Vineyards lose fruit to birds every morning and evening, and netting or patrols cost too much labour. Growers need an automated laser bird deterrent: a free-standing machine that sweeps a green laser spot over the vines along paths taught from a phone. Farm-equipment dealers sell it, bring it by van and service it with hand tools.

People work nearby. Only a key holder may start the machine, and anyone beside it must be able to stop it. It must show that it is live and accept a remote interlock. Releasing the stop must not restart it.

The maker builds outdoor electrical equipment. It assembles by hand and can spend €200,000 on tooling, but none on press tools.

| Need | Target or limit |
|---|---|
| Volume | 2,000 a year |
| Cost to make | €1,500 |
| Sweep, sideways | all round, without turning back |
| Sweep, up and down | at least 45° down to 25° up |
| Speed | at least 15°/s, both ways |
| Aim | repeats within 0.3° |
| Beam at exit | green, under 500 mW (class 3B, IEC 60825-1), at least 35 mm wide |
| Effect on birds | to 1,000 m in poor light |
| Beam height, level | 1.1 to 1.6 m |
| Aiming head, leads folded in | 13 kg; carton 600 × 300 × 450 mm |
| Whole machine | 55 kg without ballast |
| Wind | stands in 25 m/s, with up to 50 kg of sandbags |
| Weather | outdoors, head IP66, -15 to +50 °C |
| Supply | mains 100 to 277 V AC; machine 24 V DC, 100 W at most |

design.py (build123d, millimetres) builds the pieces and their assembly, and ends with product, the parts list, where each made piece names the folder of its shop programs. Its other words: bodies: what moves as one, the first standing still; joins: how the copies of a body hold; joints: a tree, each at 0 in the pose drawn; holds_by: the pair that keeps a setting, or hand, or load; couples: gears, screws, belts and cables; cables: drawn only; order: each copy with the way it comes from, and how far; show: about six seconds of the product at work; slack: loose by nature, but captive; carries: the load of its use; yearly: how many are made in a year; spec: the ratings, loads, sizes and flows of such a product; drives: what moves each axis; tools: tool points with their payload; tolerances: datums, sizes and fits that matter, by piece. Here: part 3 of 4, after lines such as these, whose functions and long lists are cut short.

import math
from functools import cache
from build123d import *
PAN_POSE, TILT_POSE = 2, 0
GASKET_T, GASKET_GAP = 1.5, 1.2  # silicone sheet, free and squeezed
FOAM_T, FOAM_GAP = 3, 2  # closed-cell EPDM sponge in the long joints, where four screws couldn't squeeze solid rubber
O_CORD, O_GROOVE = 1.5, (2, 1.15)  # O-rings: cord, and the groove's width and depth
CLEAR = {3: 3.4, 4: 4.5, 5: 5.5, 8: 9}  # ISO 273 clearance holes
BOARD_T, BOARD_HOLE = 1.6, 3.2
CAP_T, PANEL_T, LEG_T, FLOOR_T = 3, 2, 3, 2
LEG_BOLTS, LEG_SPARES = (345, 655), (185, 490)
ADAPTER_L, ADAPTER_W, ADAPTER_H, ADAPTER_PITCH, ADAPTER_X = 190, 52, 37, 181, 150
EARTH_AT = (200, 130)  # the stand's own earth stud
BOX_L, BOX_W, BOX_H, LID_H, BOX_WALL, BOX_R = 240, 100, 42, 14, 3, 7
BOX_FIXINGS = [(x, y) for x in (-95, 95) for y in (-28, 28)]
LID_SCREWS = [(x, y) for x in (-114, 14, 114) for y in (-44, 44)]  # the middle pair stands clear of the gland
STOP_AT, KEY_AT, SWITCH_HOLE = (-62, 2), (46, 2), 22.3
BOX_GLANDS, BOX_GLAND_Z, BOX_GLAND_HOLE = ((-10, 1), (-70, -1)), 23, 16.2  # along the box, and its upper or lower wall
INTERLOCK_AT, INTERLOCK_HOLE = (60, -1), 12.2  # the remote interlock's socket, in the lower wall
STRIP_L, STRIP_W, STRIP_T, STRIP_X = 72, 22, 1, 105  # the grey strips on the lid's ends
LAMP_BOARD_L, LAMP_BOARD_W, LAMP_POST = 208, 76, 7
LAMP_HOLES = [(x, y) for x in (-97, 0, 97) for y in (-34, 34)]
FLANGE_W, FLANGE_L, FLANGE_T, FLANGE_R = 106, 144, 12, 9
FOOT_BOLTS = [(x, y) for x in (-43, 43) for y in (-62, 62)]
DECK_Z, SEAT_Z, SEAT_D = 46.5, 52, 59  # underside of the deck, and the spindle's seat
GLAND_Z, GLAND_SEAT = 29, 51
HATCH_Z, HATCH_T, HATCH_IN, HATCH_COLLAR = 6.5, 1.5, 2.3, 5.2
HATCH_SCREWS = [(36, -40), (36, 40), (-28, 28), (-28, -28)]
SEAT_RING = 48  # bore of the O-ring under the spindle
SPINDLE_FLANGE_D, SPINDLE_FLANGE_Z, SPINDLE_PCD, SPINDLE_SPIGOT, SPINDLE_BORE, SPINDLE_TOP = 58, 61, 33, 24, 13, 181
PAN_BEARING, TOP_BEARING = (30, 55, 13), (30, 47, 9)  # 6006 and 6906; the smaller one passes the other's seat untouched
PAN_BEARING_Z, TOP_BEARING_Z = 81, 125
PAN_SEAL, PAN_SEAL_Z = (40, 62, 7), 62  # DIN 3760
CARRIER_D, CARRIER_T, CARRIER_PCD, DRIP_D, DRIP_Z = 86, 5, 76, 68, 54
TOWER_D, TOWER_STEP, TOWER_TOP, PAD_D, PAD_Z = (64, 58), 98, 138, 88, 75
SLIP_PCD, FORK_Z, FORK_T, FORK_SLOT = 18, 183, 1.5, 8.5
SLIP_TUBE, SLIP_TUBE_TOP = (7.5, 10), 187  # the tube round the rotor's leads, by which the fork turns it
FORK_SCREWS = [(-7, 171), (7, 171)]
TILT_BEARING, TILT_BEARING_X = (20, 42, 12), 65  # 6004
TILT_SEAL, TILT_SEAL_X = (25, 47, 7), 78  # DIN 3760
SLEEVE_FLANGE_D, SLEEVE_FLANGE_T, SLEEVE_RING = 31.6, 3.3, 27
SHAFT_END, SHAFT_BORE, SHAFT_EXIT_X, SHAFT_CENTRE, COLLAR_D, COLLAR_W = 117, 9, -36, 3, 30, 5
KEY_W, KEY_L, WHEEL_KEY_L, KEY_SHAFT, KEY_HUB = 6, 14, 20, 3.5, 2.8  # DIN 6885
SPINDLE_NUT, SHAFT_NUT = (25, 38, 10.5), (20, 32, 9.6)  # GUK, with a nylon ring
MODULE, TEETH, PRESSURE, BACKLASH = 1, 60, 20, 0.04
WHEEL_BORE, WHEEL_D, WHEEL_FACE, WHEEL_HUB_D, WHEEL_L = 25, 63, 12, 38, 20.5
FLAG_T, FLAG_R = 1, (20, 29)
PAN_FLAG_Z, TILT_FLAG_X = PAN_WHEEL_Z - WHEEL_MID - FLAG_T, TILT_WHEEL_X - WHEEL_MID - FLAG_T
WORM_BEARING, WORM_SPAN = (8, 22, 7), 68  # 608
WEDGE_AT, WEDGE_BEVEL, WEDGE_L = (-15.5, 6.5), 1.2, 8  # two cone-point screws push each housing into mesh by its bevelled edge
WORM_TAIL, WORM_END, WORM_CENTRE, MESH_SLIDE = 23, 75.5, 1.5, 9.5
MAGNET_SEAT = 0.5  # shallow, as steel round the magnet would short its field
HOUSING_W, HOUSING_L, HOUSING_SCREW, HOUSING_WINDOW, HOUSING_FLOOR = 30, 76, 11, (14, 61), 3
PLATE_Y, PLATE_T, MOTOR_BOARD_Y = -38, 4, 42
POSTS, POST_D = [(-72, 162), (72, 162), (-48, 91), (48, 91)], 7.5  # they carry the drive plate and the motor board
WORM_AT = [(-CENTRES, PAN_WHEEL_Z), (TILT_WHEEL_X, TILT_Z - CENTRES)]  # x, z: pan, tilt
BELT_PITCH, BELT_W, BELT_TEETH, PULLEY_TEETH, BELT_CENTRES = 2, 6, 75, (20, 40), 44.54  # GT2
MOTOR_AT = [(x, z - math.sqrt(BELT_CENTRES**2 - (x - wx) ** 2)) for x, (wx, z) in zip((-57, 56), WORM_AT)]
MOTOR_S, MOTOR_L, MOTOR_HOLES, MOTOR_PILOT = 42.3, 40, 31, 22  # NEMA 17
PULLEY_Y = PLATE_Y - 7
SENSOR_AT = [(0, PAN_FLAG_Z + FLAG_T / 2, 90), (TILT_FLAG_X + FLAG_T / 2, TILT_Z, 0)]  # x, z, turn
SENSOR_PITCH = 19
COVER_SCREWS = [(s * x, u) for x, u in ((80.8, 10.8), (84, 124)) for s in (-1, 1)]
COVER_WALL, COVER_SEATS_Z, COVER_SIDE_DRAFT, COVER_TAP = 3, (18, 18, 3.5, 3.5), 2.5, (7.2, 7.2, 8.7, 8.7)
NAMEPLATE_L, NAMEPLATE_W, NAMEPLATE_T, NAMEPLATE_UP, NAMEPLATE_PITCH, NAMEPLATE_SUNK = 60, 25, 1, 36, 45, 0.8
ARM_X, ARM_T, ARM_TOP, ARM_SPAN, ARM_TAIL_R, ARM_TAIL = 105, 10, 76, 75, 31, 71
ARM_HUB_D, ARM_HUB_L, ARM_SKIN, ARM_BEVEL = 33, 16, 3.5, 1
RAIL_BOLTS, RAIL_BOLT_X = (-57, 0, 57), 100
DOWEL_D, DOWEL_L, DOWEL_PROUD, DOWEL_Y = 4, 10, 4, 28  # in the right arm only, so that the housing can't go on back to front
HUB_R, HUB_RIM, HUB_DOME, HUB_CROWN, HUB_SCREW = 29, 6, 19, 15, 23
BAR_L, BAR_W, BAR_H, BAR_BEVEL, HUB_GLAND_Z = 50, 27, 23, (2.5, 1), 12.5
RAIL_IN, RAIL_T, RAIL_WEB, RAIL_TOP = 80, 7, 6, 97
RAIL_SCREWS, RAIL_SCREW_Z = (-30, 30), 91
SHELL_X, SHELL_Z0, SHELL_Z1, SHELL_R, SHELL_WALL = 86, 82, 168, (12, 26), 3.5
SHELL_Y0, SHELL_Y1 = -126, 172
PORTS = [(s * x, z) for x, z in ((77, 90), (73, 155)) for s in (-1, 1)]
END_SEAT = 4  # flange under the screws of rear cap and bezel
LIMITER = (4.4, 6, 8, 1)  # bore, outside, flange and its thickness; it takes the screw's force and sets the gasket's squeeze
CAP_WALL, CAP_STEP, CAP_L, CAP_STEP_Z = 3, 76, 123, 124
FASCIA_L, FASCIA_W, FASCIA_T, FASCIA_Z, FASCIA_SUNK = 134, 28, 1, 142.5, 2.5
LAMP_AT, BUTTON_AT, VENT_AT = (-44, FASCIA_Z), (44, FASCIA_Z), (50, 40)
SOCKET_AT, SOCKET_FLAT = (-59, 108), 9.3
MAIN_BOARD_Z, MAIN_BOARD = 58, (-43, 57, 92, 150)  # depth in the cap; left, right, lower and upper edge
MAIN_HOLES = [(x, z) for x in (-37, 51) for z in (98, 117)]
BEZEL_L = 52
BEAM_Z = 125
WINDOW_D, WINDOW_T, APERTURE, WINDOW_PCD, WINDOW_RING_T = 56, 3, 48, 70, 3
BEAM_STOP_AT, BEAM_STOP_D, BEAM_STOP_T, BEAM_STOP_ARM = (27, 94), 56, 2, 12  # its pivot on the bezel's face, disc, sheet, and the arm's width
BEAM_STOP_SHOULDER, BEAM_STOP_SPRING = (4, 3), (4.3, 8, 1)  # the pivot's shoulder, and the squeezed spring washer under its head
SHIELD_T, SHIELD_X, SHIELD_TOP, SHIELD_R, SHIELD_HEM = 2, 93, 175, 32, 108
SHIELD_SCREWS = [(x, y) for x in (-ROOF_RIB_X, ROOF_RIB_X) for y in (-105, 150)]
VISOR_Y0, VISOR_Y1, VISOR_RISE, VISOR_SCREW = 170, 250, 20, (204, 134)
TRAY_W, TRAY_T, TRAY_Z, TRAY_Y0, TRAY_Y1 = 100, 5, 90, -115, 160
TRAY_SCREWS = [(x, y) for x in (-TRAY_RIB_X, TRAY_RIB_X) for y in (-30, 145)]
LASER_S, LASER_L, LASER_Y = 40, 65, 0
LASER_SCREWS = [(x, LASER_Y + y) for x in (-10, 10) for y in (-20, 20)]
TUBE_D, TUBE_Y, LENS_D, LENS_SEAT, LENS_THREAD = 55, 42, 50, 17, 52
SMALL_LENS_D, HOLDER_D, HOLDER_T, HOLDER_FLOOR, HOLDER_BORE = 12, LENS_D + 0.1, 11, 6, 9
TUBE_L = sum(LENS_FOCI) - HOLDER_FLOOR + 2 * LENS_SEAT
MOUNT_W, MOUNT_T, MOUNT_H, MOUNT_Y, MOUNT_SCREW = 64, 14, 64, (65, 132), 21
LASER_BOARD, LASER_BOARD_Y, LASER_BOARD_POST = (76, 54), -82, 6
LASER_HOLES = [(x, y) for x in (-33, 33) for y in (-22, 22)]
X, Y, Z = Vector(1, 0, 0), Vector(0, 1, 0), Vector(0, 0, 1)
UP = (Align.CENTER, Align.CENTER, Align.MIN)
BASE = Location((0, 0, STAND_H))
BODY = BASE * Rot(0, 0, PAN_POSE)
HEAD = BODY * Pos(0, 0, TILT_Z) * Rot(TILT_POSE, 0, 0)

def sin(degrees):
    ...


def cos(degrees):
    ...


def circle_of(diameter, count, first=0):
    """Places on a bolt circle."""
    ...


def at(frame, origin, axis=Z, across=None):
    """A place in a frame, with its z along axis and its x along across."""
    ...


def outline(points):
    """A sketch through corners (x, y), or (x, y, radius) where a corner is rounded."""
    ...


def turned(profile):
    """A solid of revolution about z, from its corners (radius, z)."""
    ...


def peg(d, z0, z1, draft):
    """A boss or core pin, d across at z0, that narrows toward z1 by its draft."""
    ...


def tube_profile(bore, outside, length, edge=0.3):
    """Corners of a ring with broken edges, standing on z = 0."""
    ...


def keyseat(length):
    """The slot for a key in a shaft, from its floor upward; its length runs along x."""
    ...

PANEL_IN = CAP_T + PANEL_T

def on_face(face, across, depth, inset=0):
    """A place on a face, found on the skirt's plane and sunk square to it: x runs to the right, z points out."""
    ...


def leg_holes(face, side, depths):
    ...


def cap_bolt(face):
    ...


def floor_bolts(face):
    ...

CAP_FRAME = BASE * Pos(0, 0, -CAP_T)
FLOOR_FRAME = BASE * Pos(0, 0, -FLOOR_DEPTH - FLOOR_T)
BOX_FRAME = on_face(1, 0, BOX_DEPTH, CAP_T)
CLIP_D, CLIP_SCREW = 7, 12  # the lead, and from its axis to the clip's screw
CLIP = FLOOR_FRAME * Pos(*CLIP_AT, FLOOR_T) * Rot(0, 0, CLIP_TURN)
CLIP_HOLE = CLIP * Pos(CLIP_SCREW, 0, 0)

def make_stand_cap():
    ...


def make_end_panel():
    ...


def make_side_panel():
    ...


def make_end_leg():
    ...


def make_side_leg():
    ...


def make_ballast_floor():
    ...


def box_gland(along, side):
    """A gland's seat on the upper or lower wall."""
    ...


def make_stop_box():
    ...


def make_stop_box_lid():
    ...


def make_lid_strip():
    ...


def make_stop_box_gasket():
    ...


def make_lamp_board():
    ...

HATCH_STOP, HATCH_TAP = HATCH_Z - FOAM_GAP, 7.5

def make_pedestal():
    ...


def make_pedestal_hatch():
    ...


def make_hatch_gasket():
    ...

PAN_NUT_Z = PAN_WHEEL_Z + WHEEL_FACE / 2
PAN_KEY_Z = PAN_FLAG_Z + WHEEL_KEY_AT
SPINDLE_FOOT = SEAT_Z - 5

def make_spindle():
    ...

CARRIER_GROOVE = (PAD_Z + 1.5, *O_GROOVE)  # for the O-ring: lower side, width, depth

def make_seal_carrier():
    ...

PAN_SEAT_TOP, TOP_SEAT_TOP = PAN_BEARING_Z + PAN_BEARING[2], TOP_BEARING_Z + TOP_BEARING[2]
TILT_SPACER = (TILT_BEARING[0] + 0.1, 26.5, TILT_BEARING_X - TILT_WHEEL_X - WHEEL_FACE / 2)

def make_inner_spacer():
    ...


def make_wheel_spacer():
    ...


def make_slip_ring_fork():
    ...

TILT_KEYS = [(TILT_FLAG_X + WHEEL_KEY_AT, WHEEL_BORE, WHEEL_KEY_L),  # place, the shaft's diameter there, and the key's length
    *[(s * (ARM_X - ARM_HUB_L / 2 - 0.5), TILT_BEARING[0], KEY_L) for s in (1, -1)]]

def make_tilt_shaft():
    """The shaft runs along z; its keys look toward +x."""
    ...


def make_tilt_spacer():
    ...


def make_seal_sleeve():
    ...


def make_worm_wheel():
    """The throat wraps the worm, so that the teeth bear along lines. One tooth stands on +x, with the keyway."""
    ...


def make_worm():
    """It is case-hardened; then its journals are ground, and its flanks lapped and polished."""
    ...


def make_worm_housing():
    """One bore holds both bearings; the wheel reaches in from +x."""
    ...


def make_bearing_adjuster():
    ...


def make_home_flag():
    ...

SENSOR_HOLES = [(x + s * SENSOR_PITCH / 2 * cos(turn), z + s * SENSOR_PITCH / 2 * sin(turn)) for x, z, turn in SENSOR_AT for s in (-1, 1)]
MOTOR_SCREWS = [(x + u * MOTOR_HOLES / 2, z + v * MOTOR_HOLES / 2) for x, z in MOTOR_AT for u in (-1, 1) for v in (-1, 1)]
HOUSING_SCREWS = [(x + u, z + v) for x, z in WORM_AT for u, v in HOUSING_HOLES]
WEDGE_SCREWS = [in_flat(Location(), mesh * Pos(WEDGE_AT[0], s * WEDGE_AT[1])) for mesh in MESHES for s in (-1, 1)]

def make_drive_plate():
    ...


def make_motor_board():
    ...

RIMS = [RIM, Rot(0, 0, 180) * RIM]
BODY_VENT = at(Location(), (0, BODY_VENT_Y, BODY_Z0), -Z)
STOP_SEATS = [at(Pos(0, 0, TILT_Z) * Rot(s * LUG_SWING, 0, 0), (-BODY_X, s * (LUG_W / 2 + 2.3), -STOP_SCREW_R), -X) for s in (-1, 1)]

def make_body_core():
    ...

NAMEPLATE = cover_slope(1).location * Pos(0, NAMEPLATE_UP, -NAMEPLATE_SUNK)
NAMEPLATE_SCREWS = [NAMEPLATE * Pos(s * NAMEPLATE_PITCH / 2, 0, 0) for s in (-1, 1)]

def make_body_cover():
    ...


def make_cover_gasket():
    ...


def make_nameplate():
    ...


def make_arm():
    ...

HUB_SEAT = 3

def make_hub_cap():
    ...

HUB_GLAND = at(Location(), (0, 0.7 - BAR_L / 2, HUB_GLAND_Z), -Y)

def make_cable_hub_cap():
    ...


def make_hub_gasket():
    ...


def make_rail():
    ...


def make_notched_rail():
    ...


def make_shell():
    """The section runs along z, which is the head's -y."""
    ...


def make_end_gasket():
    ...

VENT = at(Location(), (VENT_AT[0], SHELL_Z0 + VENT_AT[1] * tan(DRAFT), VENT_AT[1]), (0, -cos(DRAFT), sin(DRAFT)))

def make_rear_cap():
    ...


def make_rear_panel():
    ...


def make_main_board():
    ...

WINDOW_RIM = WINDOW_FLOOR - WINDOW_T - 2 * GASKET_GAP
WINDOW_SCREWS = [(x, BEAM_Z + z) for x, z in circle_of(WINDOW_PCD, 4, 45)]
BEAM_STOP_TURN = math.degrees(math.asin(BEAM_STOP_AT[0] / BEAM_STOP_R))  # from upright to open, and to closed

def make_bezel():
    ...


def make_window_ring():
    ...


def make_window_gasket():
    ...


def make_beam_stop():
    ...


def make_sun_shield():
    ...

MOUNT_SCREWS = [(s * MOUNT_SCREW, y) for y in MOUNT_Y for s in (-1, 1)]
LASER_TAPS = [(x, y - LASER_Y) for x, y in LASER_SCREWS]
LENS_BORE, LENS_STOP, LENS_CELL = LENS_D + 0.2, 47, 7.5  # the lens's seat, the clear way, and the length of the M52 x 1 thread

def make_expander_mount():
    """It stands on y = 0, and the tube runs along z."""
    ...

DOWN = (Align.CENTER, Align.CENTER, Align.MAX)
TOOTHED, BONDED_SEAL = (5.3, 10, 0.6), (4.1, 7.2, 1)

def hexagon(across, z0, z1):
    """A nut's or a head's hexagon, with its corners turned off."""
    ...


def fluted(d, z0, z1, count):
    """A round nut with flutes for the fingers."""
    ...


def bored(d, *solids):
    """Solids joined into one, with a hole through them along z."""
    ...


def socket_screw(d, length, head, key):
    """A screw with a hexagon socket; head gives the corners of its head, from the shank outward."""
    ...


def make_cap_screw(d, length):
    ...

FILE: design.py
def make_button_screw(d, length):
    r, high = 0.95 * d, 0.55 * d  # ISO 7380
    return socket_screw(d, length, [(d / 2, 0), (r, 0), (r, 0.2 * high), (0.75 * r, 0.8 * high, r / 2), (r / 2, high)], d / 2 + 0.5)


def make_countersunk_screw(d, length):
    r = 1.12 * d  # ISO 10642
    return socket_screw(d, length, [(d / 2, d / 2 - r), (r, 0)], d / 2 + 0.5)


def make_set_screw(d, length):
    return socket_screw(d, length, [(d / 2, 0)], d / 2)


def make_cone_screw(d, length):
    """ISO 4027; its point lies at the origin."""
    with BuildPart() as screw:
        add(turned([(0, 0), (d / 2, d / 2), (d / 2, length), (0, length)]))
        with BuildSketch(Plane.XY.offset(length)):
            RegularPolygon(d / 4, 6, major_radius=False)
        extrude(amount=-0.6 * d, mode=Mode.SUBTRACT)
    return screw.part


def make_tapping_screw(d, length):
    r, high = 0.945 * d, 0.83 * d
    with BuildPart() as screw:
        add(turned([(0, -length), (0.1 * d, -length), (d / 2, 0.8 * d - length), (d / 2, 0), (r, 0), (r, high, high / 2), (0, high)]))
        with Locations((0, 0, high)):
            Box(d, 0.2 * d, high, mode=Mode.SUBTRACT)
            Box(0.2 * d, d, high, mode=Mode.SUBTRACT)
    return screw.part


def make_hex_bolt(length):
    with BuildPart() as bolt:
        add(hexagon(13, 0, 5.3))  # ISO 4017 M8
        add(turned([(0, -length), (3.3, -length), (4, 0.7 - length), (4, 0), (0, 0)]))
    return bolt.part


def make_lock_nut(d):
    across, steel, high = {4: (7, 3.2, 5), 5: (8, 4.7, 6.2), 8: (13, 6.8, 9.2)}[d]  # ISO 7040
    return bored(d, hexagon(across, 0, steel), peg(0.94 * across, steel, high, 15))


def make_ring(bore, outside, length):
    """Washers, shims, spacers and the rings of ball bearings."""
    return turned(tube_profile(bore, outside, length, min(0.3, length / 10, (outside - bore) / 10)))


def make_inner_ring(size, shoulder):
    return make_ring(size[0], shoulder, size[2])


def make_outer_ring(size, shoulder):
    return make_ring(shoulder + 0.06, *size[1:])


def make_clinch_nut():
    return turned([(2, -0.9), (2.7, -0.9), (2.7, 0), (3.95, 0), (3.95, 2), (2, 2)])


def make_wing_screw():
    with BuildPart() as screw:
        add(turned([(0, -8), (2, -8), (2, 0), (4, 0), (3.5, 4.6), (0, 4.6)]))  # DIN 316, M4 x 8
        with BuildSketch(Plane.XZ):
            add(outline([(-3, 0.5), (3, 0.5), (11, 5.5, 2.5), (7.5, 12, 2), (0, 3.5), (-7.5, 12, 2), (-11, 5.5, 2.5)]))
        extrude(amount=1.15, both=True)
    return screw.part


def make_beam_stop_screw():
    """Its shoulder lands on z = 0, so that the beam stop turns freely under the spring washer."""
    r, high = BEAM_STOP_SHOULDER[0] / 2, BEAM_STOP_SHOULDER[1]
    return socket_screw(3, 5, [(1.5, 0), (r, 0), (r, high), (3.5, high), (3.5, high + 2)], 2)


def make_slotted_nut(d, outside, width):
    """The nylon ring lies in the crown at its outer end."""
    r, body = outside / 2, 0.65 * width
    with BuildPart() as nut:
        add(turned([(d / 2, 0), (r - 2.5, 0), (r, 1.5), (r, body), (r - 2.5, body), (r - 2.5, width, 1.2), (d / 2, width)]))
        with PolarLocations(r, 4, 45):
            Box(4, 4.5, 2 * width, mode=Mode.SUBTRACT)
    return nut.part


def make_toothed_washer():
    """DIN 6798 A, pressed flat."""
    with BuildPart() as washer:
        add(make_ring(*TOOTHED))
        with PolarLocations(TOOTHED[1] / 2, 11):
            Box(2.4, 0.5, 2, mode=Mode.SUBTRACT)
    return washer.part


def make_limiter():
    """Its flange bears on z = 0, and its end lands on the shell."""
    bore, outside, flange, thick = LIMITER
    low = -END_SEAT - FOAM_GAP
    return turned([(bore / 2, low), (outside / 2, low), (outside / 2, 0), (flange / 2, 0), (flange / 2, thick), (bore / 2, thick)])


def make_dowel():
    r = DOWEL_D / 2
    return turned([(0, 0), (r - 0.4, 0), (r, 0.4), (r, DOWEL_L - 0.4), (r - 0.4, DOWEL_L), (0, DOWEL_L)])


def make_shaft_seal(d, outside, width):
    """The air side lies on z = 0."""
    r, room = d / 2, (outside - d) / 2
    case = [(0.93, 0), (1, 0.1), (1, 0.9), (0.93, 1), (0.76, 1), (0.72, 0.95), (0.72, 0.28)]
    lips = [(0.3, 0.28), (0.25, 0.42), (0.38, 0.6), (0.38, 0.88), (0.3, 0.95), (0.23, 0.95), (0, 0.72), (0.205, 0.28), (0.2, 0.18), (0, 0.1),
        (0, 0.04), (0.22, 0)]
    return turned([(r + a * room, b * width) for a, b in case] + [(r + a * width, b * width) for a, b in lips])


def make_o_ring(bore, cord):
    with BuildPart() as ring:
        Torus((bore + cord) / 2, cord / 2)
    return ring.part


def make_parallel_key(length):
    return keyseat(length)


def make_disc(d, thickness):
    with BuildPart() as disc:
        Cylinder(d / 2, thickness, align=UP)
    return disc.part


def motor_slice(z0, z1, corner):
    with BuildPart() as block:
        with Locations((0, 0, z0)):
            Box(MOTOR_S, MOTOR_S, z1 - z0, align=UP)
        chamfer(block.edges().filter_by(Axis.Z), corner)
    return block.part


MOTOR_TAPS = [(u * MOTOR_HOLES / 2, v * MOTOR_HOLES / 2) for u in (-1, 1) for v in (-1, 1)]
MOTOR_LEADS = (0, -MOTOR_S / 2, 5 - MOTOR_L)


def make_motor():
    with BuildPart() as motor:
        add([motor_slice(-8, 0, 4), motor_slice(9 - MOTOR_L, -8, 5.5), motor_slice(-MOTOR_L, 9 - MOTOR_L, 4)])
        Cylinder(MOTOR_PILOT / 2, 2, align=UP)
        Cylinder(2.6, 14, mode=Mode.SUBTRACT)
        with Locations(*MOTOR_TAPS):
            Hole(3 / 2, 4.5)
    return motor.part


def make_motor_shaft():
    with BuildPart() as shaft:
        add(turned([(0, -6.8), (2.5, -6.8), (2.5, 23.7), (2.2, 24), (0, 24)]))
        with Locations((2.5, 0, 24)):
            Box(1, 5, 30, mode=Mode.SUBTRACT)
    return shaft.part


PULLEY_HUB_L, PULLEY_FACE, PULLEY_L = 7, 7, 16
PULLEYS = {20: (5, 16, 16, 3), 40: (8, 18, 28, 4)}  # by teeth: bore, hub, flanges, set screw


def make_pulley(teeth):
    bore, hub, flange, screw = PULLEYS[teeth]
    tip, low = teeth * BELT_PITCH / math.pi / 2 - 0.254, PULLEY_HUB_L + 1
    with BuildPart() as pulley:
        add(turned([(bore / 2, 0), (hub / 2, 0), (hub / 2, PULLEY_HUB_L), (flange / 2, PULLEY_HUB_L), (flange / 2, low), (tip, low),
            (tip, PULLEY_L - 1), (flange / 2, PULLEY_L - 1), (flange / 2, PULLEY_L), (bore / 2, PULLEY_L)]))
        with BuildSketch(Plane.XY.offset(low)):
            with PolarLocations(tip - 0.1, teeth):
                Circle(0.65)
        extrude(amount=PULLEY_FACE, mode=Mode.SUBTRACT)
        with Locations(at(Location(), (0, 0, PULLEY_HUB_L / 2), X)):
            Cylinder(screw / 2, hub, align=UP, mode=Mode.SUBTRACT)
    return pulley.part


def make_belt():
    """The small pulley's axis is at the origin, and the large one's on +x."""
    r1, r2 = (n * BELT_PITCH / math.pi / 2 for n in PULLEY_TEETH)
    a = math.degrees(math.asin((r2 - r1) / BELT_CENTRES))

    def loop(out):
        p, q = (-(r1 + out) * sin(a), (r1 + out) * cos(a)), (BELT_CENTRES - (r2 + out) * sin(a), (r2 + out) * cos(a))
        with BuildLine() as line:
            Line(p, q)
            ThreePointArc(q, (BELT_CENTRES + r2 + out, 0), (q[0], -q[1]))
            Line((q[0], -q[1]), (p[0], -p[1]))
            ThreePointArc((p[0], -p[1]), (-r1 - out, 0), p)
        return line.wire()

    pitch_line, back, land = loop(0), loop(0.38), loop(-0.254)
    with BuildPart() as belt:
        with BuildSketch():
            add(Face(back))
            add(Face(land), mode=Mode.SUBTRACT)
            with Locations(*[land.closest_points(pitch_line.position_at(k / BELT_TEETH))[0] for k in range(BELT_TEETH)]):
                Circle(0.55)
        extrude(amount=BELT_W / 2, both=True)
    return belt.part


SLIP_L, SLIP_FLANGE, SLIP_ROTOR = 14, 2, 10


def make_slip_ring_stator():
    with BuildPart() as stator:
        add(turned([(0, -SLIP_L), (6.25, -SLIP_L), (6.25, 0), (11.5, 0), (11.5, SLIP_FLANGE), (4, SLIP_FLANGE), (4, -4), (0, -4)]))
        with Locations(*circle_of(SLIP_PCD, 3, 90)):
            Hole(1.1)
    return stator.part


def make_slip_ring_rotor():
    return turned([(0, -3.9), (3.9, -3.9), (3.9, SLIP_ROTOR), (0, SLIP_ROTOR)])


SLIP_Z = SPINDLE_FOOT - SLIP_FLANGE
SLIP_TUBE_Z = SPINDLE_FOOT + 1


def make_slip_ring_tube():
    return make_ring(*SLIP_TUBE, SLIP_TUBE_TOP - SLIP_TUBE_Z)


def make_photosensor():
    with BuildPart() as sensor:
        with BuildSketch():
            SlotOverall(25.4, 7)
            with GridLocations(SENSOR_PITCH, 1, 2, 1):
                Circle(3 / 2, mode=Mode.SUBTRACT)
        extrude(amount=4)
        Box(13.4, 7, 15, align=UP)
        with Locations((0, 0, 6)):
            Box(6, 7, 9, align=UP, mode=Mode.SUBTRACT)
    return sensor.part


GLAND_L = {16: 23, 20: 27}


def make_gland(d, across, bore):
    length, r = GLAND_L[d], across / 2
    with BuildPart() as body:
        add(turned([(0, -8), (d / 2, -8), (d / 2, 0), (r, 0), (r, length - 5, 1), (bore / 2 + 1.5, length), (0, length)]))
        add([hexagon(across + 0.2, 1, 6), hexagon(across + 0.2, 8, length - 7)])
    return bored(bore, body.part)


def make_panel_nut(d, across, high):
    return bored(d, hexagon(across, 0, high))


def make_ring_nut():
    return bored(22, fluted(29, 0, 5, 12))


def make_vent():
    with BuildPart() as vent:
        add(turned([(3, -8), (6, -8), (6, 0), (8.3, 0), (8.3, 6, 1), (0, 6), (0, 4), (3, 4)]))
        add(bored(6, hexagon(17, 0.5, 4)))
    return vent.part


def make_socket():
    with BuildPart() as socket:
        add(turned([(0, -15), (10, -15), (10, 0), (13.5, 0), (13.5, 3), (10, 3), (10, 14), (0, 14)]))
        with Locations((SOCKET_FLAT, 0)):
            Box(2, 20, 15, align=(Align.MIN, Align.CENTER, Align.MAX), mode=Mode.SUBTRACT)
    return socket.part


INTERLOCK_L = 14


def make_interlock_socket():
    with BuildPart() as socket:
        add([turned([(0, -INTERLOCK_L), (6, -INTERLOCK_L), (6, 11), (0, 11)]), hexagon(16, 0, 3)])
    return socket.part


def make_interlock_plug():
    with BuildPart() as plug:
        add(fluted(16, 0, 18, 8))
        Cylinder(6, 7, align=UP, mode=Mode.SUBTRACT)
    return plug.part


JOINER = (12, 14, 5)


def make_lead_connector():
    """It hangs below z = 0, and the leads run along y."""
    with BuildPart() as pair:
        Box(*JOINER, align=DOWN)
        chamfer(pair.edges().filter_by(Axis.Y).group_by(Axis.Z)[0], 1)
    return pair.part


PLUG_FROM, PLUG_L = 4, 66  # from the rear cap's face


def make_plug():
    with BuildPart() as plug:
        add([fluted(27, 0, 16, 12), peg(21, 15, 38, 1), fluted(26, 37, PLUG_L - 7, 6), peg(22, PLUG_L - 7, PLUG_L, 25)])
        Cylinder(10, 14 - PLUG_FROM, align=UP, mode=Mode.SUBTRACT)
    return plug.part


DUST_EYE = 15.5


def make_dust_cap():
    with BuildPart() as cap:
        add(fluted(28, -7, 7, 12))
        with Locations((0, DUST_EYE - 1.5, 0)):
            Box(3, 3, 4)
        with Locations((0, 0, -3)):
            Cylinder(10, 10, align=UP, mode=Mode.SUBTRACT)
    return cap.part


INLINE_L = 112


def make_inline_connector():
    with BuildPart() as pair:
        add([peg(15, 0, INLINE_L, 0), fluted(20, 2, 17, 6), peg(19, 17, 50, -1), fluted(24, 50, 68, 12), peg(20, 68, 95, 1), fluted(20, 95, INLINE_L - 2, 6)])
    return pair.part


def make_pilot_lamp():
    return turned([(0, -26), (8, -26), (8, 0), (9, 0), (9, 1.5), (6, 3, 4), (0, 3.4)])


def make_push_button():
    return turned([(0, -18), (6, -18), (6, 0), (8.5, 0), (7.5, 3), (5.1, 3), (5.1, -2), (0, -2)])


def make_push_button_knob():
    return turned([(0, 0), (5, 0), (5, 5.5, 1.5), (0, 6)])


BARREL_L, STOP_DEPTH = 13, 45


def make_stop_collar():
    return turned([(0, -BARREL_L), (11, -BARREL_L), (11, 0), (16, 0), (16, 4, 1), (14, 5), (14, 11), (16, 13, 1), (16, 18, 1), (9.1, 18), (9.1, 4), (0, 4)])


def make_stop_head():
    return turned([(0, 10), (9, 10), (9, 24), (14.5, 24, 1), (14.5, 31), (20, 33, 1), (20, 37, 2), (0, 39)])


def make_contact_block():
    """It hangs below z = 0, on the end of a 22 mm barrel."""
    with BuildPart() as block:
        Box(29, 29, 6, align=DOWN)
        Box(20, 38, STOP_DEPTH - BARREL_L, align=DOWN)
        with Locations((0, 0, 8 + BARREL_L - STOP_DEPTH)), GridLocations(10, 38, 2, 2):
            Box(4.5, 12, 4.5, mode=Mode.SUBTRACT)
    return block.part


KEY_HOLE_Z, KEY_RING_R = 34, 9


def make_key_switch():
    with BuildPart() as barrel:
        add(turned([(0, -BARREL_L), (11, -BARREL_L), (11, 0), (14, 0), (14, 4), (11, 9), (7.6, 9), (7.6, 0), (0, 0)]))
        with Locations((0, 11.3, 0)):
            Box(3, 2.4, 2, align=DOWN)
    return barrel.part


def make_key():
    """Its hole lies at the origin, and the blade points to -z."""
    with BuildPart() as key:
        with BuildSketch(Plane.YZ):
            add(outline([(-10, 4.5, 3), (10, 4.5, 3), (10, -14, 4), (3.5, -17), (3.5, -25), (2, -27), (3.5, -29), (2, -32), (3, -34), (0, -38),
                (-3.5, -35), (-3.5, -17), (-10, -14, 4)]))
            Circle(2.5, mode=Mode.SUBTRACT)
        extrude(amount=1, both=True)
    return key.part


def make_key_lock():
    with BuildPart() as lock:
        add(make_key().moved(Pos(0, 0, KEY_HOLE_Z)))
        split(bisect_by=Plane.XY.offset(5))
        add(turned([(0, 0.1), (7.5, 0.1), (7.5, 10, 0.5), (0, 10)]))
    return lock.part


def make_adapter():
    with BuildPart() as adapter:
        Box(ADAPTER_L - 24, ADAPTER_W, ADAPTER_H, align=UP)
        fillet(adapter.edges().group_by(Axis.Z)[-1], 3)
        Box(ADAPTER_L, ADAPTER_W - 14, 3, align=UP)
        with GridLocations(ADAPTER_PITCH, 1, 2, 1):
            Hole(CLEAR[4] / 2)
    return adapter.part


CLIP_W, CLIP_T, CLIP_LINER, CLIP_END = 12, 0.8, 1.5, 18  # DIN 3016-1
CLIP_AXIS, CLIP_TOP = CLIP_D / 2 + CLIP_LINER + CLIP_T, 2 * CLIP_T + 0.2


def make_clip_band():
    """It lies on z = 0, and the lead runs along y."""
    loop, knee, leg = CLIP_AXIS - CLIP_T / 2, 1.5 + CLIP_T / 2, CLIP_TOP - CLIP_T / 2
    fall = math.degrees(math.asin((CLIP_AXIS - leg - knee) / (loop + knee)))
    x = (loop + knee) * cos(fall)
    with BuildPart() as band:
        with BuildLine(Plane.XZ) as path:
            Line((CLIP_END, CLIP_T / 2), (0, CLIP_T / 2))
            CenterArc((0, CLIP_AXIS), loop, -90, -270 - fall)
            CenterArc((x, leg + knee), knee, 180 - fall, 90 + fall)
            Line((x, leg), (CLIP_END, leg))
        with BuildSketch(Plane((CLIP_END, 0, CLIP_T / 2), x_dir=Y, z_dir=-X)):
            Rectangle(CLIP_W, CLIP_T)
        sweep(path=path.line)
        with Locations((CLIP_SCREW, 0)):
            Cylinder(5.3 / 2, 10, mode=Mode.SUBTRACT)
        fillet(band.edges().filter_by(Axis.Z).group_by(Axis.X)[-1], 0.4 * CLIP_W)
    return band.part


def make_clip_liner():
    """A rubber channel that grips the band's edges."""
    with BuildPart() as liner:
        with BuildSketch(Plane.YZ) as channel:
            with Locations((0, CLIP_LINER / 2)):
                Rectangle(CLIP_W + 2.4, 2 * CLIP_T + CLIP_LINER)
            with Locations((0, CLIP_T / 2)):
                Rectangle(CLIP_W + 0.1, CLIP_T + 0.1, mode=Mode.SUBTRACT)
            with Locations((0, -0.5)):
                Rectangle(CLIP_W - 4, 1.2, mode=Mode.SUBTRACT)
        extrude(amount=4.4)
        revolve(channel.sketch, axis=Axis((0, 0, CLIP_AXIS), Y), revolution_arc=278)
        split(bisect_by=Plane.XY)
    return liner.part


EARTH_LUG_T, EARTH_LUG_L = 0.8, 17


def make_ring_terminal():
    """Its eye lies on z = 0, and the wire comes from -x."""
    with BuildPart() as lug:
        with BuildSketch():
            Circle(5)
            Rectangle(EARTH_LUG_L - 7, 4, align=(Align.MAX, Align.CENTER))
            Circle(5.3 / 2, mode=Mode.SUBTRACT)
        extrude(amount=EARTH_LUG_T)
        with Locations(at(Location(), (-EARTH_LUG_L, 0, 2), X)):
            Cylinder(2, 9, align=UP)
    return lug.part


def make_lead_bush():
    return turned([(3, -6), (4, -6), (4, 0), (6, 0), (6, 1), (3, 1, 0.9)])


def make_mains_plug():
    """Its lead leaves at z = 0."""
    with BuildPart() as plug:
        add(turned([(0, 0), (5, 0), (7, 18), (18, 30, 5), (18, 55, 1), (0, 55)]))
        with Locations((0, 0, 55)), GridLocations(19, 1, 2, 1):
            Cylinder(2.4, 19, align=UP)  # CEE 7/7
    return plug.part

def make_laser_module():
    """It stands on z = 0, and the beam leaves toward +y."""
    with BuildPart() as module:
        Box(LASER_S, LASER_L, LASER_S, align=UP)
        with Locations((0, 0, LASER_S)), GridLocations(5.4, 1, 6, 1):
            Box(2.8, LASER_L, 8, align=DOWN, mode=Mode.SUBTRACT)
        with Locations(at(Location(), (0, LASER_L / 2, LASER_S / 2), Y)):
            add(make_ring(5, 16, 5))
        with Locations(*LASER_TAPS):
            Cylinder(3 / 2, 7, align=UP, mode=Mode.SUBTRACT)
    return module.part


LENS_EDGES, LENS_BULGES, LENS_LAND = (3.8, 11.4), (-1.5, 4.2), 1.5


def make_lens(d, edge, bulge):
    """Its flat side lies on z = 0, and a land runs round the curved side."""
    r = d / 2
    with BuildPart() as lens:
        with BuildSketch(Plane.XZ):
            with BuildLine():
                Polyline((0, edge + bulge), (0, 0), (r, 0), (r, edge), (r - LENS_LAND, edge))
                TangentArc((0, edge + bulge), (r - LENS_LAND, edge), tangent=(1, 0))
            make_face()
        revolve(axis=Axis.Z)
    return lens.part


def make_lens_ring():
    with BuildPart() as ring:
        add(make_ring(LENS_STOP, LENS_THREAD, 3))
        with Locations((0, 0, 3)):
            Box(LENS_THREAD, 1, 2, mode=Mode.SUBTRACT)
    return ring.part


def make_desiccant():
    with BuildPart() as bag:
        Box(22, 50, 10, align=UP)
        fillet(bag.edges().group_by(Axis.Z)[-1], 4)
    return bag.part


# ================================================================ places
def flipped(place, z=0):
    """The place z along a place's axis, looking the other way."""
    return place * Pos(0, 0, z) * Rot(180, 0, 0)


def spots(frame, points, z=0):
    return [frame * Pos(x, y, z) for x, y in points]


SQUEEZED = Pos(0, 0, (GASKET_GAP - GASKET_T) / 2)  # a gasket, from the face that it lies on
SPONGED = Pos(0, 0, (FOAM_GAP - FOAM_T) / 2)
SIDES = (1, -1)  # right, left

PANELS = [on_face(face, 0, 0, PANEL_IN) for face in range(4)]
LEGS = [on_face(face, 0, 0, CAP_T) for face in range(4)]
STAND_JOINTS = [(cap_bolt(f), PANEL_IN) for f in range(4)]  # each bolt's seat, and the sheet that it grips
STAND_JOINTS += [(p, PANEL_IN + PANEL_T * (side < 0)) for f in range(4) for side in SIDES for p in leg_holes(f, side, LEG_BOLTS)]
STAND_JOINTS += [(p * Pos(0, 0, -CAP_T), PANEL_T + FLOOR_T) for f in range(4) for p in floor_bolts(f)]
STAND_BOLTS, STAND_NUTS = [p for p, _ in STAND_JOINTS], [flipped(p, -grip) for p, grip in STAND_JOINTS]
ADAPTER = FLOOR_FRAME * Pos(ADAPTER_X, 0, FLOOR_T) * Rot(0, 0, 90)
ADAPTER_LUGS = spots(ADAPTER, [(s * ADAPTER_PITCH / 2, 0) for s in SIDES], 3)
BOX_SEATS = spots(BOX_FRAME, BOX_FIXINGS, BOX_WALL)
SEAL_WASHER = (4.1, 9, 0.8)
FIXING_SCREWS = [p * Pos(0, 0, SEAL_WASHER[2]) for p in BOX_SEATS] + ADAPTER_LUGS
FIXING_NUTS = [flipped(p, -3 - PANEL_T) for p in BOX_SEATS + ADAPTER_LUGS]
EARTH_SEATS = [FLOOR_FRAME * Pos(*EARTH_AT, FLOOR_T), flipped(FLOOR_FRAME * Pos(*EARTH_AT))]  # above and below the floor
EARTH = EARTH_SEATS[0] * Pos(0, 0, TOOTHED[2])
MAINS_PLUG = at(Location(), (60, 690, 18), Y)

LID = BOX_FRAME * Pos(0, 0, BOX_H + FOAM_GAP)
STOP, KEY = spots(LID, (STOP_AT, KEY_AT), LID_H)
LAMP_BOARD = LID * Pos(0, 0, LID_H - BOX_WALL - LAMP_POST - BOARD_T)
KEY_RING = at(Location(), (KEY * Pos(0, 0, KEY_HOLE_Z)).position - Z * KEY_RING_R, X)
SPARE_KEY = at(Location(), KEY_RING.position - Z * KEY_RING_R, Z, Y)
GLANDS = [BOX_FRAME * box_gland(*g) for g in BOX_GLANDS]
INTERLOCK = BOX_FRAME * box_gland(*INTERLOCK_AT)
INLINE = at(BOX_FRAME, (210, 106, 35), -Y)

PEDESTAL_GLAND = at(BASE, (GLAND_SEAT, 0, GLAND_Z), X)
HATCH = BASE * Pos(0, 0, HATCH_STOP - HATCH_T)
HATCH_SEATS = [flipped(p) for p in spots(HATCH, HATCH_SCREWS)]
SPINDLE_SEATS = [flipped(p) for p in spots(BASE, circle_of(SPINDLE_PCD, 4, 45), DECK_Z)]
CARRIER_SEATS = [flipped(p) for p in spots(BODY, circle_of(CARRIER_PCD, 4, 45), PAD_Z - CARRIER_T)]
FOOT_SEATS = spots(BASE, FOOT_BOLTS, FLANGE_T)
FOOT_NUTS = [flipped(p, -FLANGE_T - CAP_T) for p in FOOT_SEATS]
WASHER = (8.4, 16, 1.6)  # ISO 7089
SLIP_RING = BASE * Pos(0, 0, SLIP_Z)

SHAFT = at(HEAD, (0, 0, 0), X, Z)
FLANKS = [at(HEAD, (0, 0, 0), X * s, Z) for s in SIDES]
ARMS = [flank * Pos(0, 0, ARM_X) for flank in FLANKS]
HUB_CAPS = [arm * Pos(0, 0, GASKET_GAP) for arm in ARMS]
HUB_SEATS = [p for cap in HUB_CAPS for p in spots(cap, [(s * HUB_SCREW, 0) for s in SIDES], HUB_SEAT)]
LOOP_GLAND = HUB_CAPS[1] * HUB_GLAND
LEAD_CONNECTOR = HUB_CAPS[1] * Pos(0, -2, BAR_H - 2.5)
KEYS = [at(BASE, (WHEEL_BORE / 2 - KEY_SHAFT, 0, PAN_KEY_Z), X, Z), *[at(SHAFT, (d / 2 - KEY_SHAFT, 0, z), X, Z) for z, d, _ in TILT_KEYS]]
FLAGS = [BASE * Pos(0, 0, PAN_FLAG_Z), SHAFT * Pos(0, 0, TILT_FLAG_X)]  # at 0 an edge of each stands in its sensor's slot

PLATE = at(BODY, (0, PLATE_Y, 0), -Y, X)
PLATE_BACK = PLATE * Pos(0, 0, PLATE_T)
WORM_HOUSINGS = [at(BODY, (x, PLATE_Y, z), Y, toward) for (x, z), toward in zip(WORM_AT, (X, Z))]
WORMS = [housing * Rot(0, 0, -TEETH * pose) for housing, pose in zip(WORM_HOUSINGS, (PAN_POSE, TILT_POSE))]
WORM_BEARINGS = [worm * Pos(0, 0, z) for worm in WORMS for z in (0, WORM_SPAN - WORM_BEARING[2])]
WEDGES = spots(PLATE, WEDGE_SCREWS, WEDGE_AT[0] + HOUSING_W / 2 - WEDGE_BEVEL)
MOTORS = spots(PLATE, MOTOR_AT)
SMALL_PULLEYS = [motor * Pos(0, 0, PLATE_Y - PULLEY_Y) for motor in MOTORS]
LARGE_PULLEYS = [flipped(worm, PULLEY_Y - PLATE_Y) for worm in WORMS]
BELTS = [PLATE * Pos(x, z, PLATE_Y - PULLEY_Y + PULLEY_HUB_L + 1 + PULLEY_FACE / 2) * Rot(0, 0, math.degrees(math.atan2(wz - z, wx - x)))
    for (x, z), (wx, wz) in zip(MOTOR_AT, WORM_AT)]
SMALL_GRUBS, LARGE_GRUBS = ([at(p, (out, 0, PULLEY_HUB_L / 2), X) for p in pulleys] for pulleys, out in ((SMALL_PULLEYS, 2 + 5), (LARGE_PULLEYS, 3.5 + 5)))
SENSORS = [flipped(PLATE * Pos(x, z) * Rot(0, 0, turn)) for x, z, turn in SENSOR_AT]
MOTOR_BOARD = at(BODY, (0, MOTOR_BOARD_Y, 0), Y, -X)
COVERS = [BODY * rim for rim in RIMS]
LONG_COVER_SEATS, SHORT_COVER_SEATS = ([p for cover in COVERS for p in spots(cover, COVER_SCREWS[k : k + 2], COVER_SEATS_Z[k])] for k in (0, 2))
NAMEPLATE_SEATS = [cover * p * Pos(0, 0, NAMEPLATE_T) for cover in COVERS for p in NAMEPLATE_SCREWS]

SECTIONS = [at(HEAD, (0, 0, 0), -Y * s, X * s) for s in SIDES]  # z runs rearward, and forward
ENDS = [SECTIONS[0] * Pos(0, 0, -SHELL_Y0), SECTIONS[1] * Pos(0, 0, SHELL_Y1)]
REAR_CAP, BEZEL = (end * Pos(0, 0, FOAM_GAP) for end in ENDS)
END_SEATS = spots(REAR_CAP, PORTS, END_SEAT) + spots(BEZEL, PORTS, END_SEAT)
RAIL_BOLT_SEATS = spots(HEAD, [(s * RAIL_BOLT_X, y) for s in SIDES for y in RAIL_BOLTS], ARM_TOP + RAIL_T)
RAIL_SCREW_SEATS = [at(HEAD, (s * (SHELL_X + RAIL_WEB), y, RAIL_SCREW_Z), X * s) for s in SIDES for y in RAIL_SCREWS]
FASCIA = REAR_CAP * Pos(0, 0, CAP_L - FASCIA_SUNK)
LAMP, BUTTON = spots(FASCIA, (LAMP_AT, BUTTON_AT), FASCIA_T)
SOCKET = REAR_CAP * Pos(*SOCKET_AT, CAP_STEP)
CORD_FROM, CORD_L = REAR_CAP * Pos(-47, SHELL_Z0 + 1.6, CAP_STEP + 1.2), 28  # where the dust cap's cord leaves the cap's face
DUST_CAP = at(Location(), CORD_FROM.position - Z * (CORD_L + DUST_EYE), (0.75, -0.65, 0), (0.65, 0.75, 0))
MAIN_BOARD_FRAME = at(REAR_CAP, (0, 0, MAIN_BOARD_Z), -Z, -X)
WINDOW = BEZEL * Pos(0, BEAM_Z, WINDOW_RIM)
WINDOW_SEATS = [flipped(p) for p in spots(BEZEL, WINDOW_SCREWS, WINDOW_RIM - WINDOW_RING_T)]
BEAM_STOP = BEZEL * Pos(*BEAM_STOP_AT, BEZEL_L) * Rot(0, 0, -BEAM_STOP_TURN)  # open
CLINCHES = [at(HEAD, (s * (SHIELD_X - SHIELD_T), *VISOR_SCREW), -X * s) for s in SIDES]
WINGS = [flipped(p, -2 * SHIELD_T) for p in CLINCHES]

TRAY = HEAD * Pos(0, 0, TRAY_Z)
TRAY_TOP = TRAY * Pos(0, 0, TRAY_T)
TRAY_SEATS = [flipped(p) for p in spots(HEAD, TRAY_SCREWS, SHELL_Z0)]
LASER_SEATS, MOUNT_SEATS = ([flipped(p) for p in spots(TRAY, points)] for points in (LASER_SCREWS, MOUNT_SCREWS))
MOUNTS = [at(TRAY_TOP, (0, y + MOUNT_T / 2, 0), -Y, X) for y in MOUNT_Y]
TUBE_GRUBS = spots(HEAD, [(0, y) for y in MOUNT_Y], BEAM_Z + TUBE_D / 2 - 0.03 + 8)
TUBE = at(HEAD, (0, TUBE_Y, BEAM_Z), Y)
HOLDER, ACHROMAT = flipped(TUBE, LENS_SEAT), TUBE * Pos(0, 0, TUBE_L - LENS_SEAT)
LENS_RINGS = [HOLDER * Pos(0, 0, HOLDER_T), ACHROMAT * Pos(0, 0, LENS_EDGES[1])]
DESICCANT = at(HEAD, (SHELL_X - SHELL_WALL, SHELL_Y0 + 30, 120), -X, Z)  # on the wall, within reach when the rear cap is off
LASER_BOARD_FRAME = TRAY_TOP * Pos(0, LASER_BOARD_Y, LASER_BOARD_POST)
BOARD_SEATS = spots(MOTOR_BOARD, POSTS, BOARD_T)
LASER_BOARD_SEATS = spots(LASER_BOARD_FRAME, LASER_HOLES, BOARD_T)
POST_SEATS = [flipped(p) for p in spots(LAMP_BOARD, LAMP_HOLES)] + spots(MAIN_BOARD_FRAME, [(-x, z) for x, z in MAIN_HOLES], BOARD_T)
PLATE_SEATS, HOUSING_SEATS = spots(PLATE_BACK, POSTS), spots(PLATE_BACK, HOUSING_SCREWS)
DRIVE_SEATS, SENSOR_SEATS, FORK_SEATS = spots(PLATE_BACK, MOTOR_SCREWS), spots(PLATE_BACK, SENSOR_HOLES), spots(PLATE_BACK, FORK_SCREWS, FORK_T)

if __name__ == "__main__":
    end_panel, side_panel, end_leg, side_leg = make_end_panel(), make_side_panel(), make_end_leg(), make_side_leg()
    arm, cover, wheel, worm, worm_housing, flag = make_arm(), make_body_cover(), make_worm_wheel(), make_worm(), make_worm_housing(), make_home_flag()
    cover_gasket, end_gasket, hub_gasket, window_gasket, nameplate = make_cover_gasket(), make_end_gasket(), make_hub_gasket(), make_window_gasket(), make_nameplate()
    sleeve, mount, strip, belt, motor, motor_shaft, sensor = make_seal_sleeve(), make_expander_mount(), make_lid_strip(), make_belt(), make_motor(), make_motor_shaft(), make_photosensor()
    small_pulley, large_pulley, gland, gland_nut = make_pulley(20), make_pulley(40), make_gland(16, 19, 10), make_panel_nut(16, 22, 4)
    m8x20, m8x30, m8_nut, m4_nut = make_hex_bolt(20), make_hex_bolt(30), make_lock_nut(8), make_lock_nut(4)
    cap = {size: make_cap_screw(*size) for size in ((2, 6), (3, 5), (3, 10), (3, 20), (4, 12), (4, 16), (4, 25), (5, 12))}
    button = {size: make_button_screw(*size) for size in ((3, 6), (3, 8), (3, 12), (4, 10), (4, 12), (4, 14), (5, 12), (5, 16))}
    assembly = Compound(children=[
        CAP_FRAME * make_stand_cap(),  # Stand cap-1
        *[p * end_panel for p in PANELS[::2]],  # End panel
        *[p * side_panel for p in PANELS[1::2]],  # Side panel
        *[p * end_leg for p in LEGS[::2]],  # End leg
        *[p * side_leg for p in LEGS[1::2]],  # Side leg
        FLOOR_FRAME * make_ballast_floor(),  # Ballast floor-1
        *[p * m8x20 for p in STAND_BOLTS],  # Stand bolt
        *[p * m8_nut for p in STAND_NUTS],  # Stand nut
        ADAPTER * make_adapter(),  # Mains adapter-1
        MAINS_PLUG * make_mains_plug(),  # Mains plug-1
        CLIP * make_clip_band(),  # Lead clip band-1
        CLIP * make_clip_liner(),  # Lead clip liner-1
        CLIP_HOLE * Pos(0, 0, CLIP_TOP) * button[5, 12],  # Clip screw-1
        flipped(CLIP_HOLE, -FLOOR_T) * make_lock_nut(5),  # Clip nut-1
        *[p * make_toothed_washer() for p in EARTH_SEATS],  # Earth washer
        EARTH * make_ring_terminal(),  # Earth lug-1
        EARTH * Pos(0, 0, EARTH_LUG_T) * button[5, 12],  # Earth stud-1
        EARTH_SEATS[1] * Pos(0, 0, TOOTHED[2]) * make_lock_nut(5),  # Earth nut-1
        *[p * make_ring(*SEAL_WASHER) for p in BOX_SEATS + TRAY_SEATS],  # Sealing washer
        *[p * button[4, 12] for p in FIXING_SCREWS],  # Fixing screw
        *[p * m4_nut for p in FIXING_NUTS],  # Fixing nut
        BOX_FRAME * make_stop_box(),  # Stop box-1
        BOX_FRAME * Pos(0, 0, BOX_H) * SPONGED * make_stop_box_gasket(),  # Stop box gasket-1
        LID * make_stop_box_lid(),  # Stop box lid-1
        *[LID * Pos(s * STRIP_X, 0, LID_H) * strip for s in SIDES],  # Lid strip
        *[p * make_tapping_screw(3.5, 16) for p in spots(LID, LID_SCREWS, END_SEAT)],  # Lid screw
        LAMP_BOARD * make_lamp_board(),  # Lamp board-1
        *[p * make_tapping_screw(2.9, 9.5) for p in POST_SEATS],  # Post screw
        STOP * make_stop_collar(),  # Stop button collar-1
        STOP * make_stop_head(),  # Stop button head-1
        flipped(STOP, -BOX_WALL) * make_ring_nut(),  # Stop button nut-1
        STOP * Pos(0, 0, -BARREL_L) * make_contact_block(),  # Stop button contacts-1
        KEY * make_key_switch(),  # Key switch barrel-1
        KEY * make_key_lock(),  # Key switch lock-1
        flipped(KEY, -BOX_WALL) * make_ring_nut(),  # Key switch nut-1
        KEY * Pos(0, 0, -BARREL_L) * make_contact_block(),  # Key switch contacts-1
        KEY_RING * make_o_ring(2 * KEY_RING_R - 1.4, 1.4),  # Key ring-1
        SPARE_KEY * make_key(),  # Spare key-1
        *[p * gland for p in (*GLANDS, LOOP_GLAND)],  # Cable gland
        *[flipped(p, -BOX_WALL) * gland_nut for p in GLANDS],  # Gland nut
        INTERLOCK * make_interlock_socket(),  # Interlock socket-1
        flipped(INTERLOCK, -BOX_WALL) * make_panel_nut(12, 15, 3),  # Interlock socket nut-1
        INTERLOCK * Pos(0, 0, 4) * make_interlock_plug(),  # Interlock plug-1
        INLINE * make_inline_connector(),  # Inline connector-1
        BASE * make_pedestal(),  # Pedestal-1
        PEDESTAL_GLAND * make_gland(20, 24, 10),  # Pedestal gland-1
        HATCH * make_pedestal_hatch(),  # Pedestal hatch-1
        HATCH * Pos(0, 0, HATCH_T) * SPONGED * make_hatch_gasket(),  # Hatch gasket-1
        *[p * button[3, 8] for p in HATCH_SEATS],  # Hatch screw
        *[p * make_ring(*WASHER) for p in FOOT_SEATS],  # Foot washer
        *[p * Pos(0, 0, WASHER[2]) * m8x30 for p in FOOT_SEATS],  # Foot bolt
        *[p * m8_nut for p in FOOT_NUTS],  # Foot nut
        BASE * Pos(0, 0, SEAT_Z - O_GROOVE[1] / 2) * make_o_ring(SEAT_RING, O_CORD),  # Seat O-ring-1
        BASE * make_spindle(),  # Spindle-1
        *[p * cap[5, 12] for p in SPINDLE_SEATS],  # Spindle screw with thread lock
        BASE * Pos(0, 0, PAN_BEARING_Z) * make_inner_ring(PAN_BEARING, 38),  # Pan bearing inner-1
        BODY * Pos(0, 0, PAN_BEARING_Z) * make_outer_ring(PAN_BEARING, 38),  # Pan bearing outer-1
        BASE * Pos(0, 0, TOP_BEARING_Z) * make_inner_ring(TOP_BEARING, 36),  # Upper pan bearing inner-1
        BODY * Pos(0, 0, TOP_BEARING_Z) * make_outer_ring(TOP_BEARING, 36),  # Upper pan bearing outer-1
        BASE * Pos(0, 0, PAN_SEAT_TOP) * make_inner_spacer(),  # Inner spacer-1
        BASE * Pos(0, 0, TOP_SEAT_TOP) * make_wheel_spacer(),  # Wheel spacer-1
        BASE * Pos(0, 0, PAN_NUT_Z) * make_slotted_nut(*SPINDLE_NUT),  # Spindle nut-1
        SLIP_RING * make_slip_ring_stator(),  # Slip ring stator-1
        BODY * Pos(0, 0, SLIP_Z) * make_slip_ring_rotor(),  # Slip ring rotor-1
        BODY * Pos(0, 0, SLIP_TUBE_Z) * make_slip_ring_tube(),  # Slip ring tube-1
        *[flipped(p) * cap[2, 6] for p in spots(SLIP_RING, circle_of(SLIP_PCD, 3, 90))],  # Slip ring screw
        BODY * Pos(0, 0, FORK_Z) * make_slip_ring_fork(),  # Slip ring fork-1
        BODY * make_body_core(),  # Body core-1
        BODY * make_seal_carrier(),  # Seal carrier-1
        BODY * Pos(0, 0, CARRIER_GROOVE[0] + CARRIER_GROOVE[1] / 2) * make_o_ring(52.5, O_CORD),  # Carrier O-ring-1
        BODY * Pos(0, 0, PAN_SEAL_Z) * make_shaft_seal(*PAN_SEAL),  # Pan seal-1
        *[p * cap[3, 10] for p in CARRIER_SEATS],  # Carrier screw
        *[BODY * p * cap[3, 5] for p in STOP_SEATS],  # Stop screw
        SHAFT * make_tilt_shaft(),  # Tilt shaft-1
        *[p * make_parallel_key(WHEEL_KEY_L) for p in KEYS[:2]],  # Wheel key
        *[p * make_parallel_key(KEY_L) for p in KEYS[2:]],  # Parallel key
        *[p * flag for p in FLAGS],  # Home flag
        *[p * Pos(0, 0, FLAG_T) * wheel for p in FLAGS],  # Worm wheel
        at(SHAFT, (WHEEL_BORE / 2, 0, SHAFT_EXIT_X), X) * make_lead_bush(),  # Lead bush-1
        SHAFT * Pos(0, 0, TILT_BEARING_X - TILT_SPACER[2]) * make_tilt_spacer(),  # Tilt spacer-1
        *[p * Pos(0, 0, TILT_BEARING_X) * make_inner_ring(TILT_BEARING, 27) for p in FLANKS],  # Tilt bearing inner
        *[p * Pos(0, 0, TILT_BEARING_X) * make_outer_ring(TILT_BEARING, 27) for p in FLANKS],  # Tilt bearing outer
        *[flipped(p, -ARM_HUB_L) * sleeve for p in ARMS],  # Seal sleeve
        *[p * Pos(0, 0, -ARM_HUB_L - O_GROOVE[1] / 2) * make_o_ring(SLEEVE_RING, O_CORD) for p in ARMS],  # Sleeve O-ring
        *[flipped(p, TILT_SEAL_X + TILT_SEAL[2]) * make_shaft_seal(*TILT_SEAL) for p in FLANKS],  # Tilt seal
        PLATE * make_drive_plate(),  # Drive plate-1
        *[p * cap[3, 10] for p in PLATE_SEATS],  # Plate screw with thread lock
        *[p * button[4, 10] for p in HOUSING_SEATS],  # Housing screw with thread lock
        *[p * button[3, 8] for p in DRIVE_SEATS],  # Drive screw with thread lock
        *[p * button[3, 8] for p in SENSOR_SEATS],  # Sensor screw with nylon patch
        *[p * button[3, 6] for p in FORK_SEATS],  # Fork screw
        *[p * worm_housing for p in WORM_HOUSINGS],  # Worm housing
        *[p * worm for p in WORMS],  # Worm
        *[p * make_inner_ring(WORM_BEARING, 12.5) for p in WORM_BEARINGS],  # Worm bearing inner
        *[p * make_outer_ring(WORM_BEARING, 12.5) for p in WORM_BEARINGS],  # Worm bearing outer
        *[p * Pos(0, 0, WORM_SPAN) * make_bearing_adjuster() for p in WORM_HOUSINGS],  # Bearing adjuster
        *[p * make_cone_screw(4, WEDGE_L) for p in WEDGES],  # Wedge screw with thread lock
        *[p * Pos(0, 0, WORM_END - MAGNET_SEAT) * make_disc(6, 3) for p in WORMS],  # Encoder magnet
        *[p * motor for p in MOTORS],  # Motor stator
        *[p * motor_shaft for p in MOTORS],  # Motor rotor
        *[p * small_pulley for p in SMALL_PULLEYS],  # Motor pulley
        *[p * large_pulley for p in LARGE_PULLEYS],  # Worm pulley
        *[p * make_set_screw(3, 5) for p in SMALL_GRUBS],  # Motor pulley screw with thread lock
        *[p * make_set_screw(4, 5) for p in LARGE_GRUBS],  # Worm pulley screw with thread lock
        *[p * belt for p in BELTS],  # Belt
        *[p * sensor for p in SENSORS],  # Home sensor
        MOTOR_BOARD * make_motor_board(),  # Motor board-1
        *[p * button[3, 8] for p in BOARD_SEATS],  # Board screw
        *[p * cover for p in COVERS],  # Body cover
        *[p * Pos(0, 0, -FOAM_GAP) * SPONGED * cover_gasket for p in COVERS],  # Cover gasket
        *[p * make_ring(*BONDED_SEAL) for p in LONG_COVER_SEATS + SHORT_COVER_SEATS],  # Cover screw seal
        *[p * Pos(0, 0, BONDED_SEAL[2]) * cap[4, 25] for p in LONG_COVER_SEATS],  # Lower cover screw
        *[p * Pos(0, 0, BONDED_SEAL[2]) * cap[4, 12] for p in SHORT_COVER_SEATS],  # Upper cover screw
        *[p * NAMEPLATE * nameplate for p in COVERS],  # Nameplate
        *[p * button[3, 6] for p in NAMEPLATE_SEATS],  # Nameplate screw
        *[p * arm for p in ARMS],  # Arm
        *[p * make_slotted_nut(*SHAFT_NUT) for p in ARMS],  # Shaft nut
        *[p * SQUEEZED * hub_gasket for p in ARMS],  # Hub gasket
        HUB_CAPS[0] * make_hub_cap(),  # Hub cap-1
        HUB_CAPS[1] * make_cable_hub_cap(),  # Cable hub cap-1
        LEAD_CONNECTOR * make_lead_connector(),  # Lead connector-1
        *[p * cap[3, 10] for p in HUB_SEATS],  # Hub screw
        at(ARMS[0], (ARM_TOP + DOWEL_PROUD, DOWEL_Y, RAIL_BOLT_X - ARM_X), -X) * make_dowel(),  # Rail dowel-1
        SECTIONS[0] * make_rail(),  # Rail-1
        SECTIONS[1] * make_notched_rail(),  # Notched rail-1
        *[p * button[5, 16] for p in RAIL_BOLT_SEATS],  # Rail bolt with thread lock
        *[p * make_countersunk_screw(4, 12) for p in RAIL_SCREW_SEATS],  # Rail screw
        SECTIONS[0] * make_shell(),  # Shell-1
        *[p * SPONGED * end_gasket for p in ENDS],  # End gasket
        *[p * make_limiter() for p in END_SEATS],  # Compression limiter
        *[p * Pos(0, 0, LIMITER[3]) * cap[4, 16] for p in END_SEATS],  # End screw
        REAR_CAP * make_rear_cap(),  # Rear cap-1
        FASCIA * make_rear_panel(),  # Rear panel-1
        LAMP * make_pilot_lamp(),  # Pilot lamp-1
        flipped(LAMP, -FASCIA_T - CAP_WALL) * make_panel_nut(16, 19, 2.5),  # Pilot lamp nut-1
        BUTTON * make_push_button(),  # Power button body-1
        BUTTON * make_push_button_knob(),  # Power button knob-1
        flipped(BUTTON, -FASCIA_T - CAP_WALL) * make_panel_nut(12, 14, 3),  # Power button nut-1
        SOCKET * make_socket(),  # Loop socket-1
        flipped(SOCKET, -CAP_WALL) * make_panel_nut(20, 23, 4),  # Loop socket nut-1
        SOCKET * Pos(0, 0, PLUG_FROM) * make_plug(),  # Loop plug-1
        DUST_CAP * make_dust_cap(),  # Dust cap-1
        *[p * make_vent() for p in (REAR_CAP * VENT, BODY * BODY_VENT)],  # Vent
        flipped(REAR_CAP * VENT, -CAP_WALL) * make_panel_nut(12, 15, 2.8),  # Vent nut-1
        MAIN_BOARD_FRAME * make_main_board(),  # Main board-1
        BEZEL * make_bezel(),  # Bezel-1
        WINDOW * Pos(0, 0, GASKET_GAP) * make_disc(WINDOW_D, WINDOW_T),  # Window-1
        *[WINDOW * Pos(0, 0, z) * SQUEEZED * window_gasket for z in (GASKET_GAP + WINDOW_T, 0)],  # Window gasket
        WINDOW * Pos(0, 0, -WINDOW_RING_T) * make_window_ring(),  # Window ring-1
        *[p * button[3, 8] for p in WINDOW_SEATS],  # Window screw
        BEAM_STOP * make_beam_stop(),  # Beam stop-1
        BEAM_STOP * Pos(0, 0, BEAM_STOP_T) * make_ring(*BEAM_STOP_SPRING),  # Beam stop spring-1
        BEAM_STOP * make_beam_stop_screw(),  # Beam stop screw with thread lock-1
        HEAD * make_sun_shield(),  # Sun shield-1
        *[p * make_ring(4.3, 8, SHIELD_TOP - SHIELD_T - SHELL_Z1) for p in spots(HEAD, SHIELD_SCREWS, SHELL_Z1)],  # Shield spacer
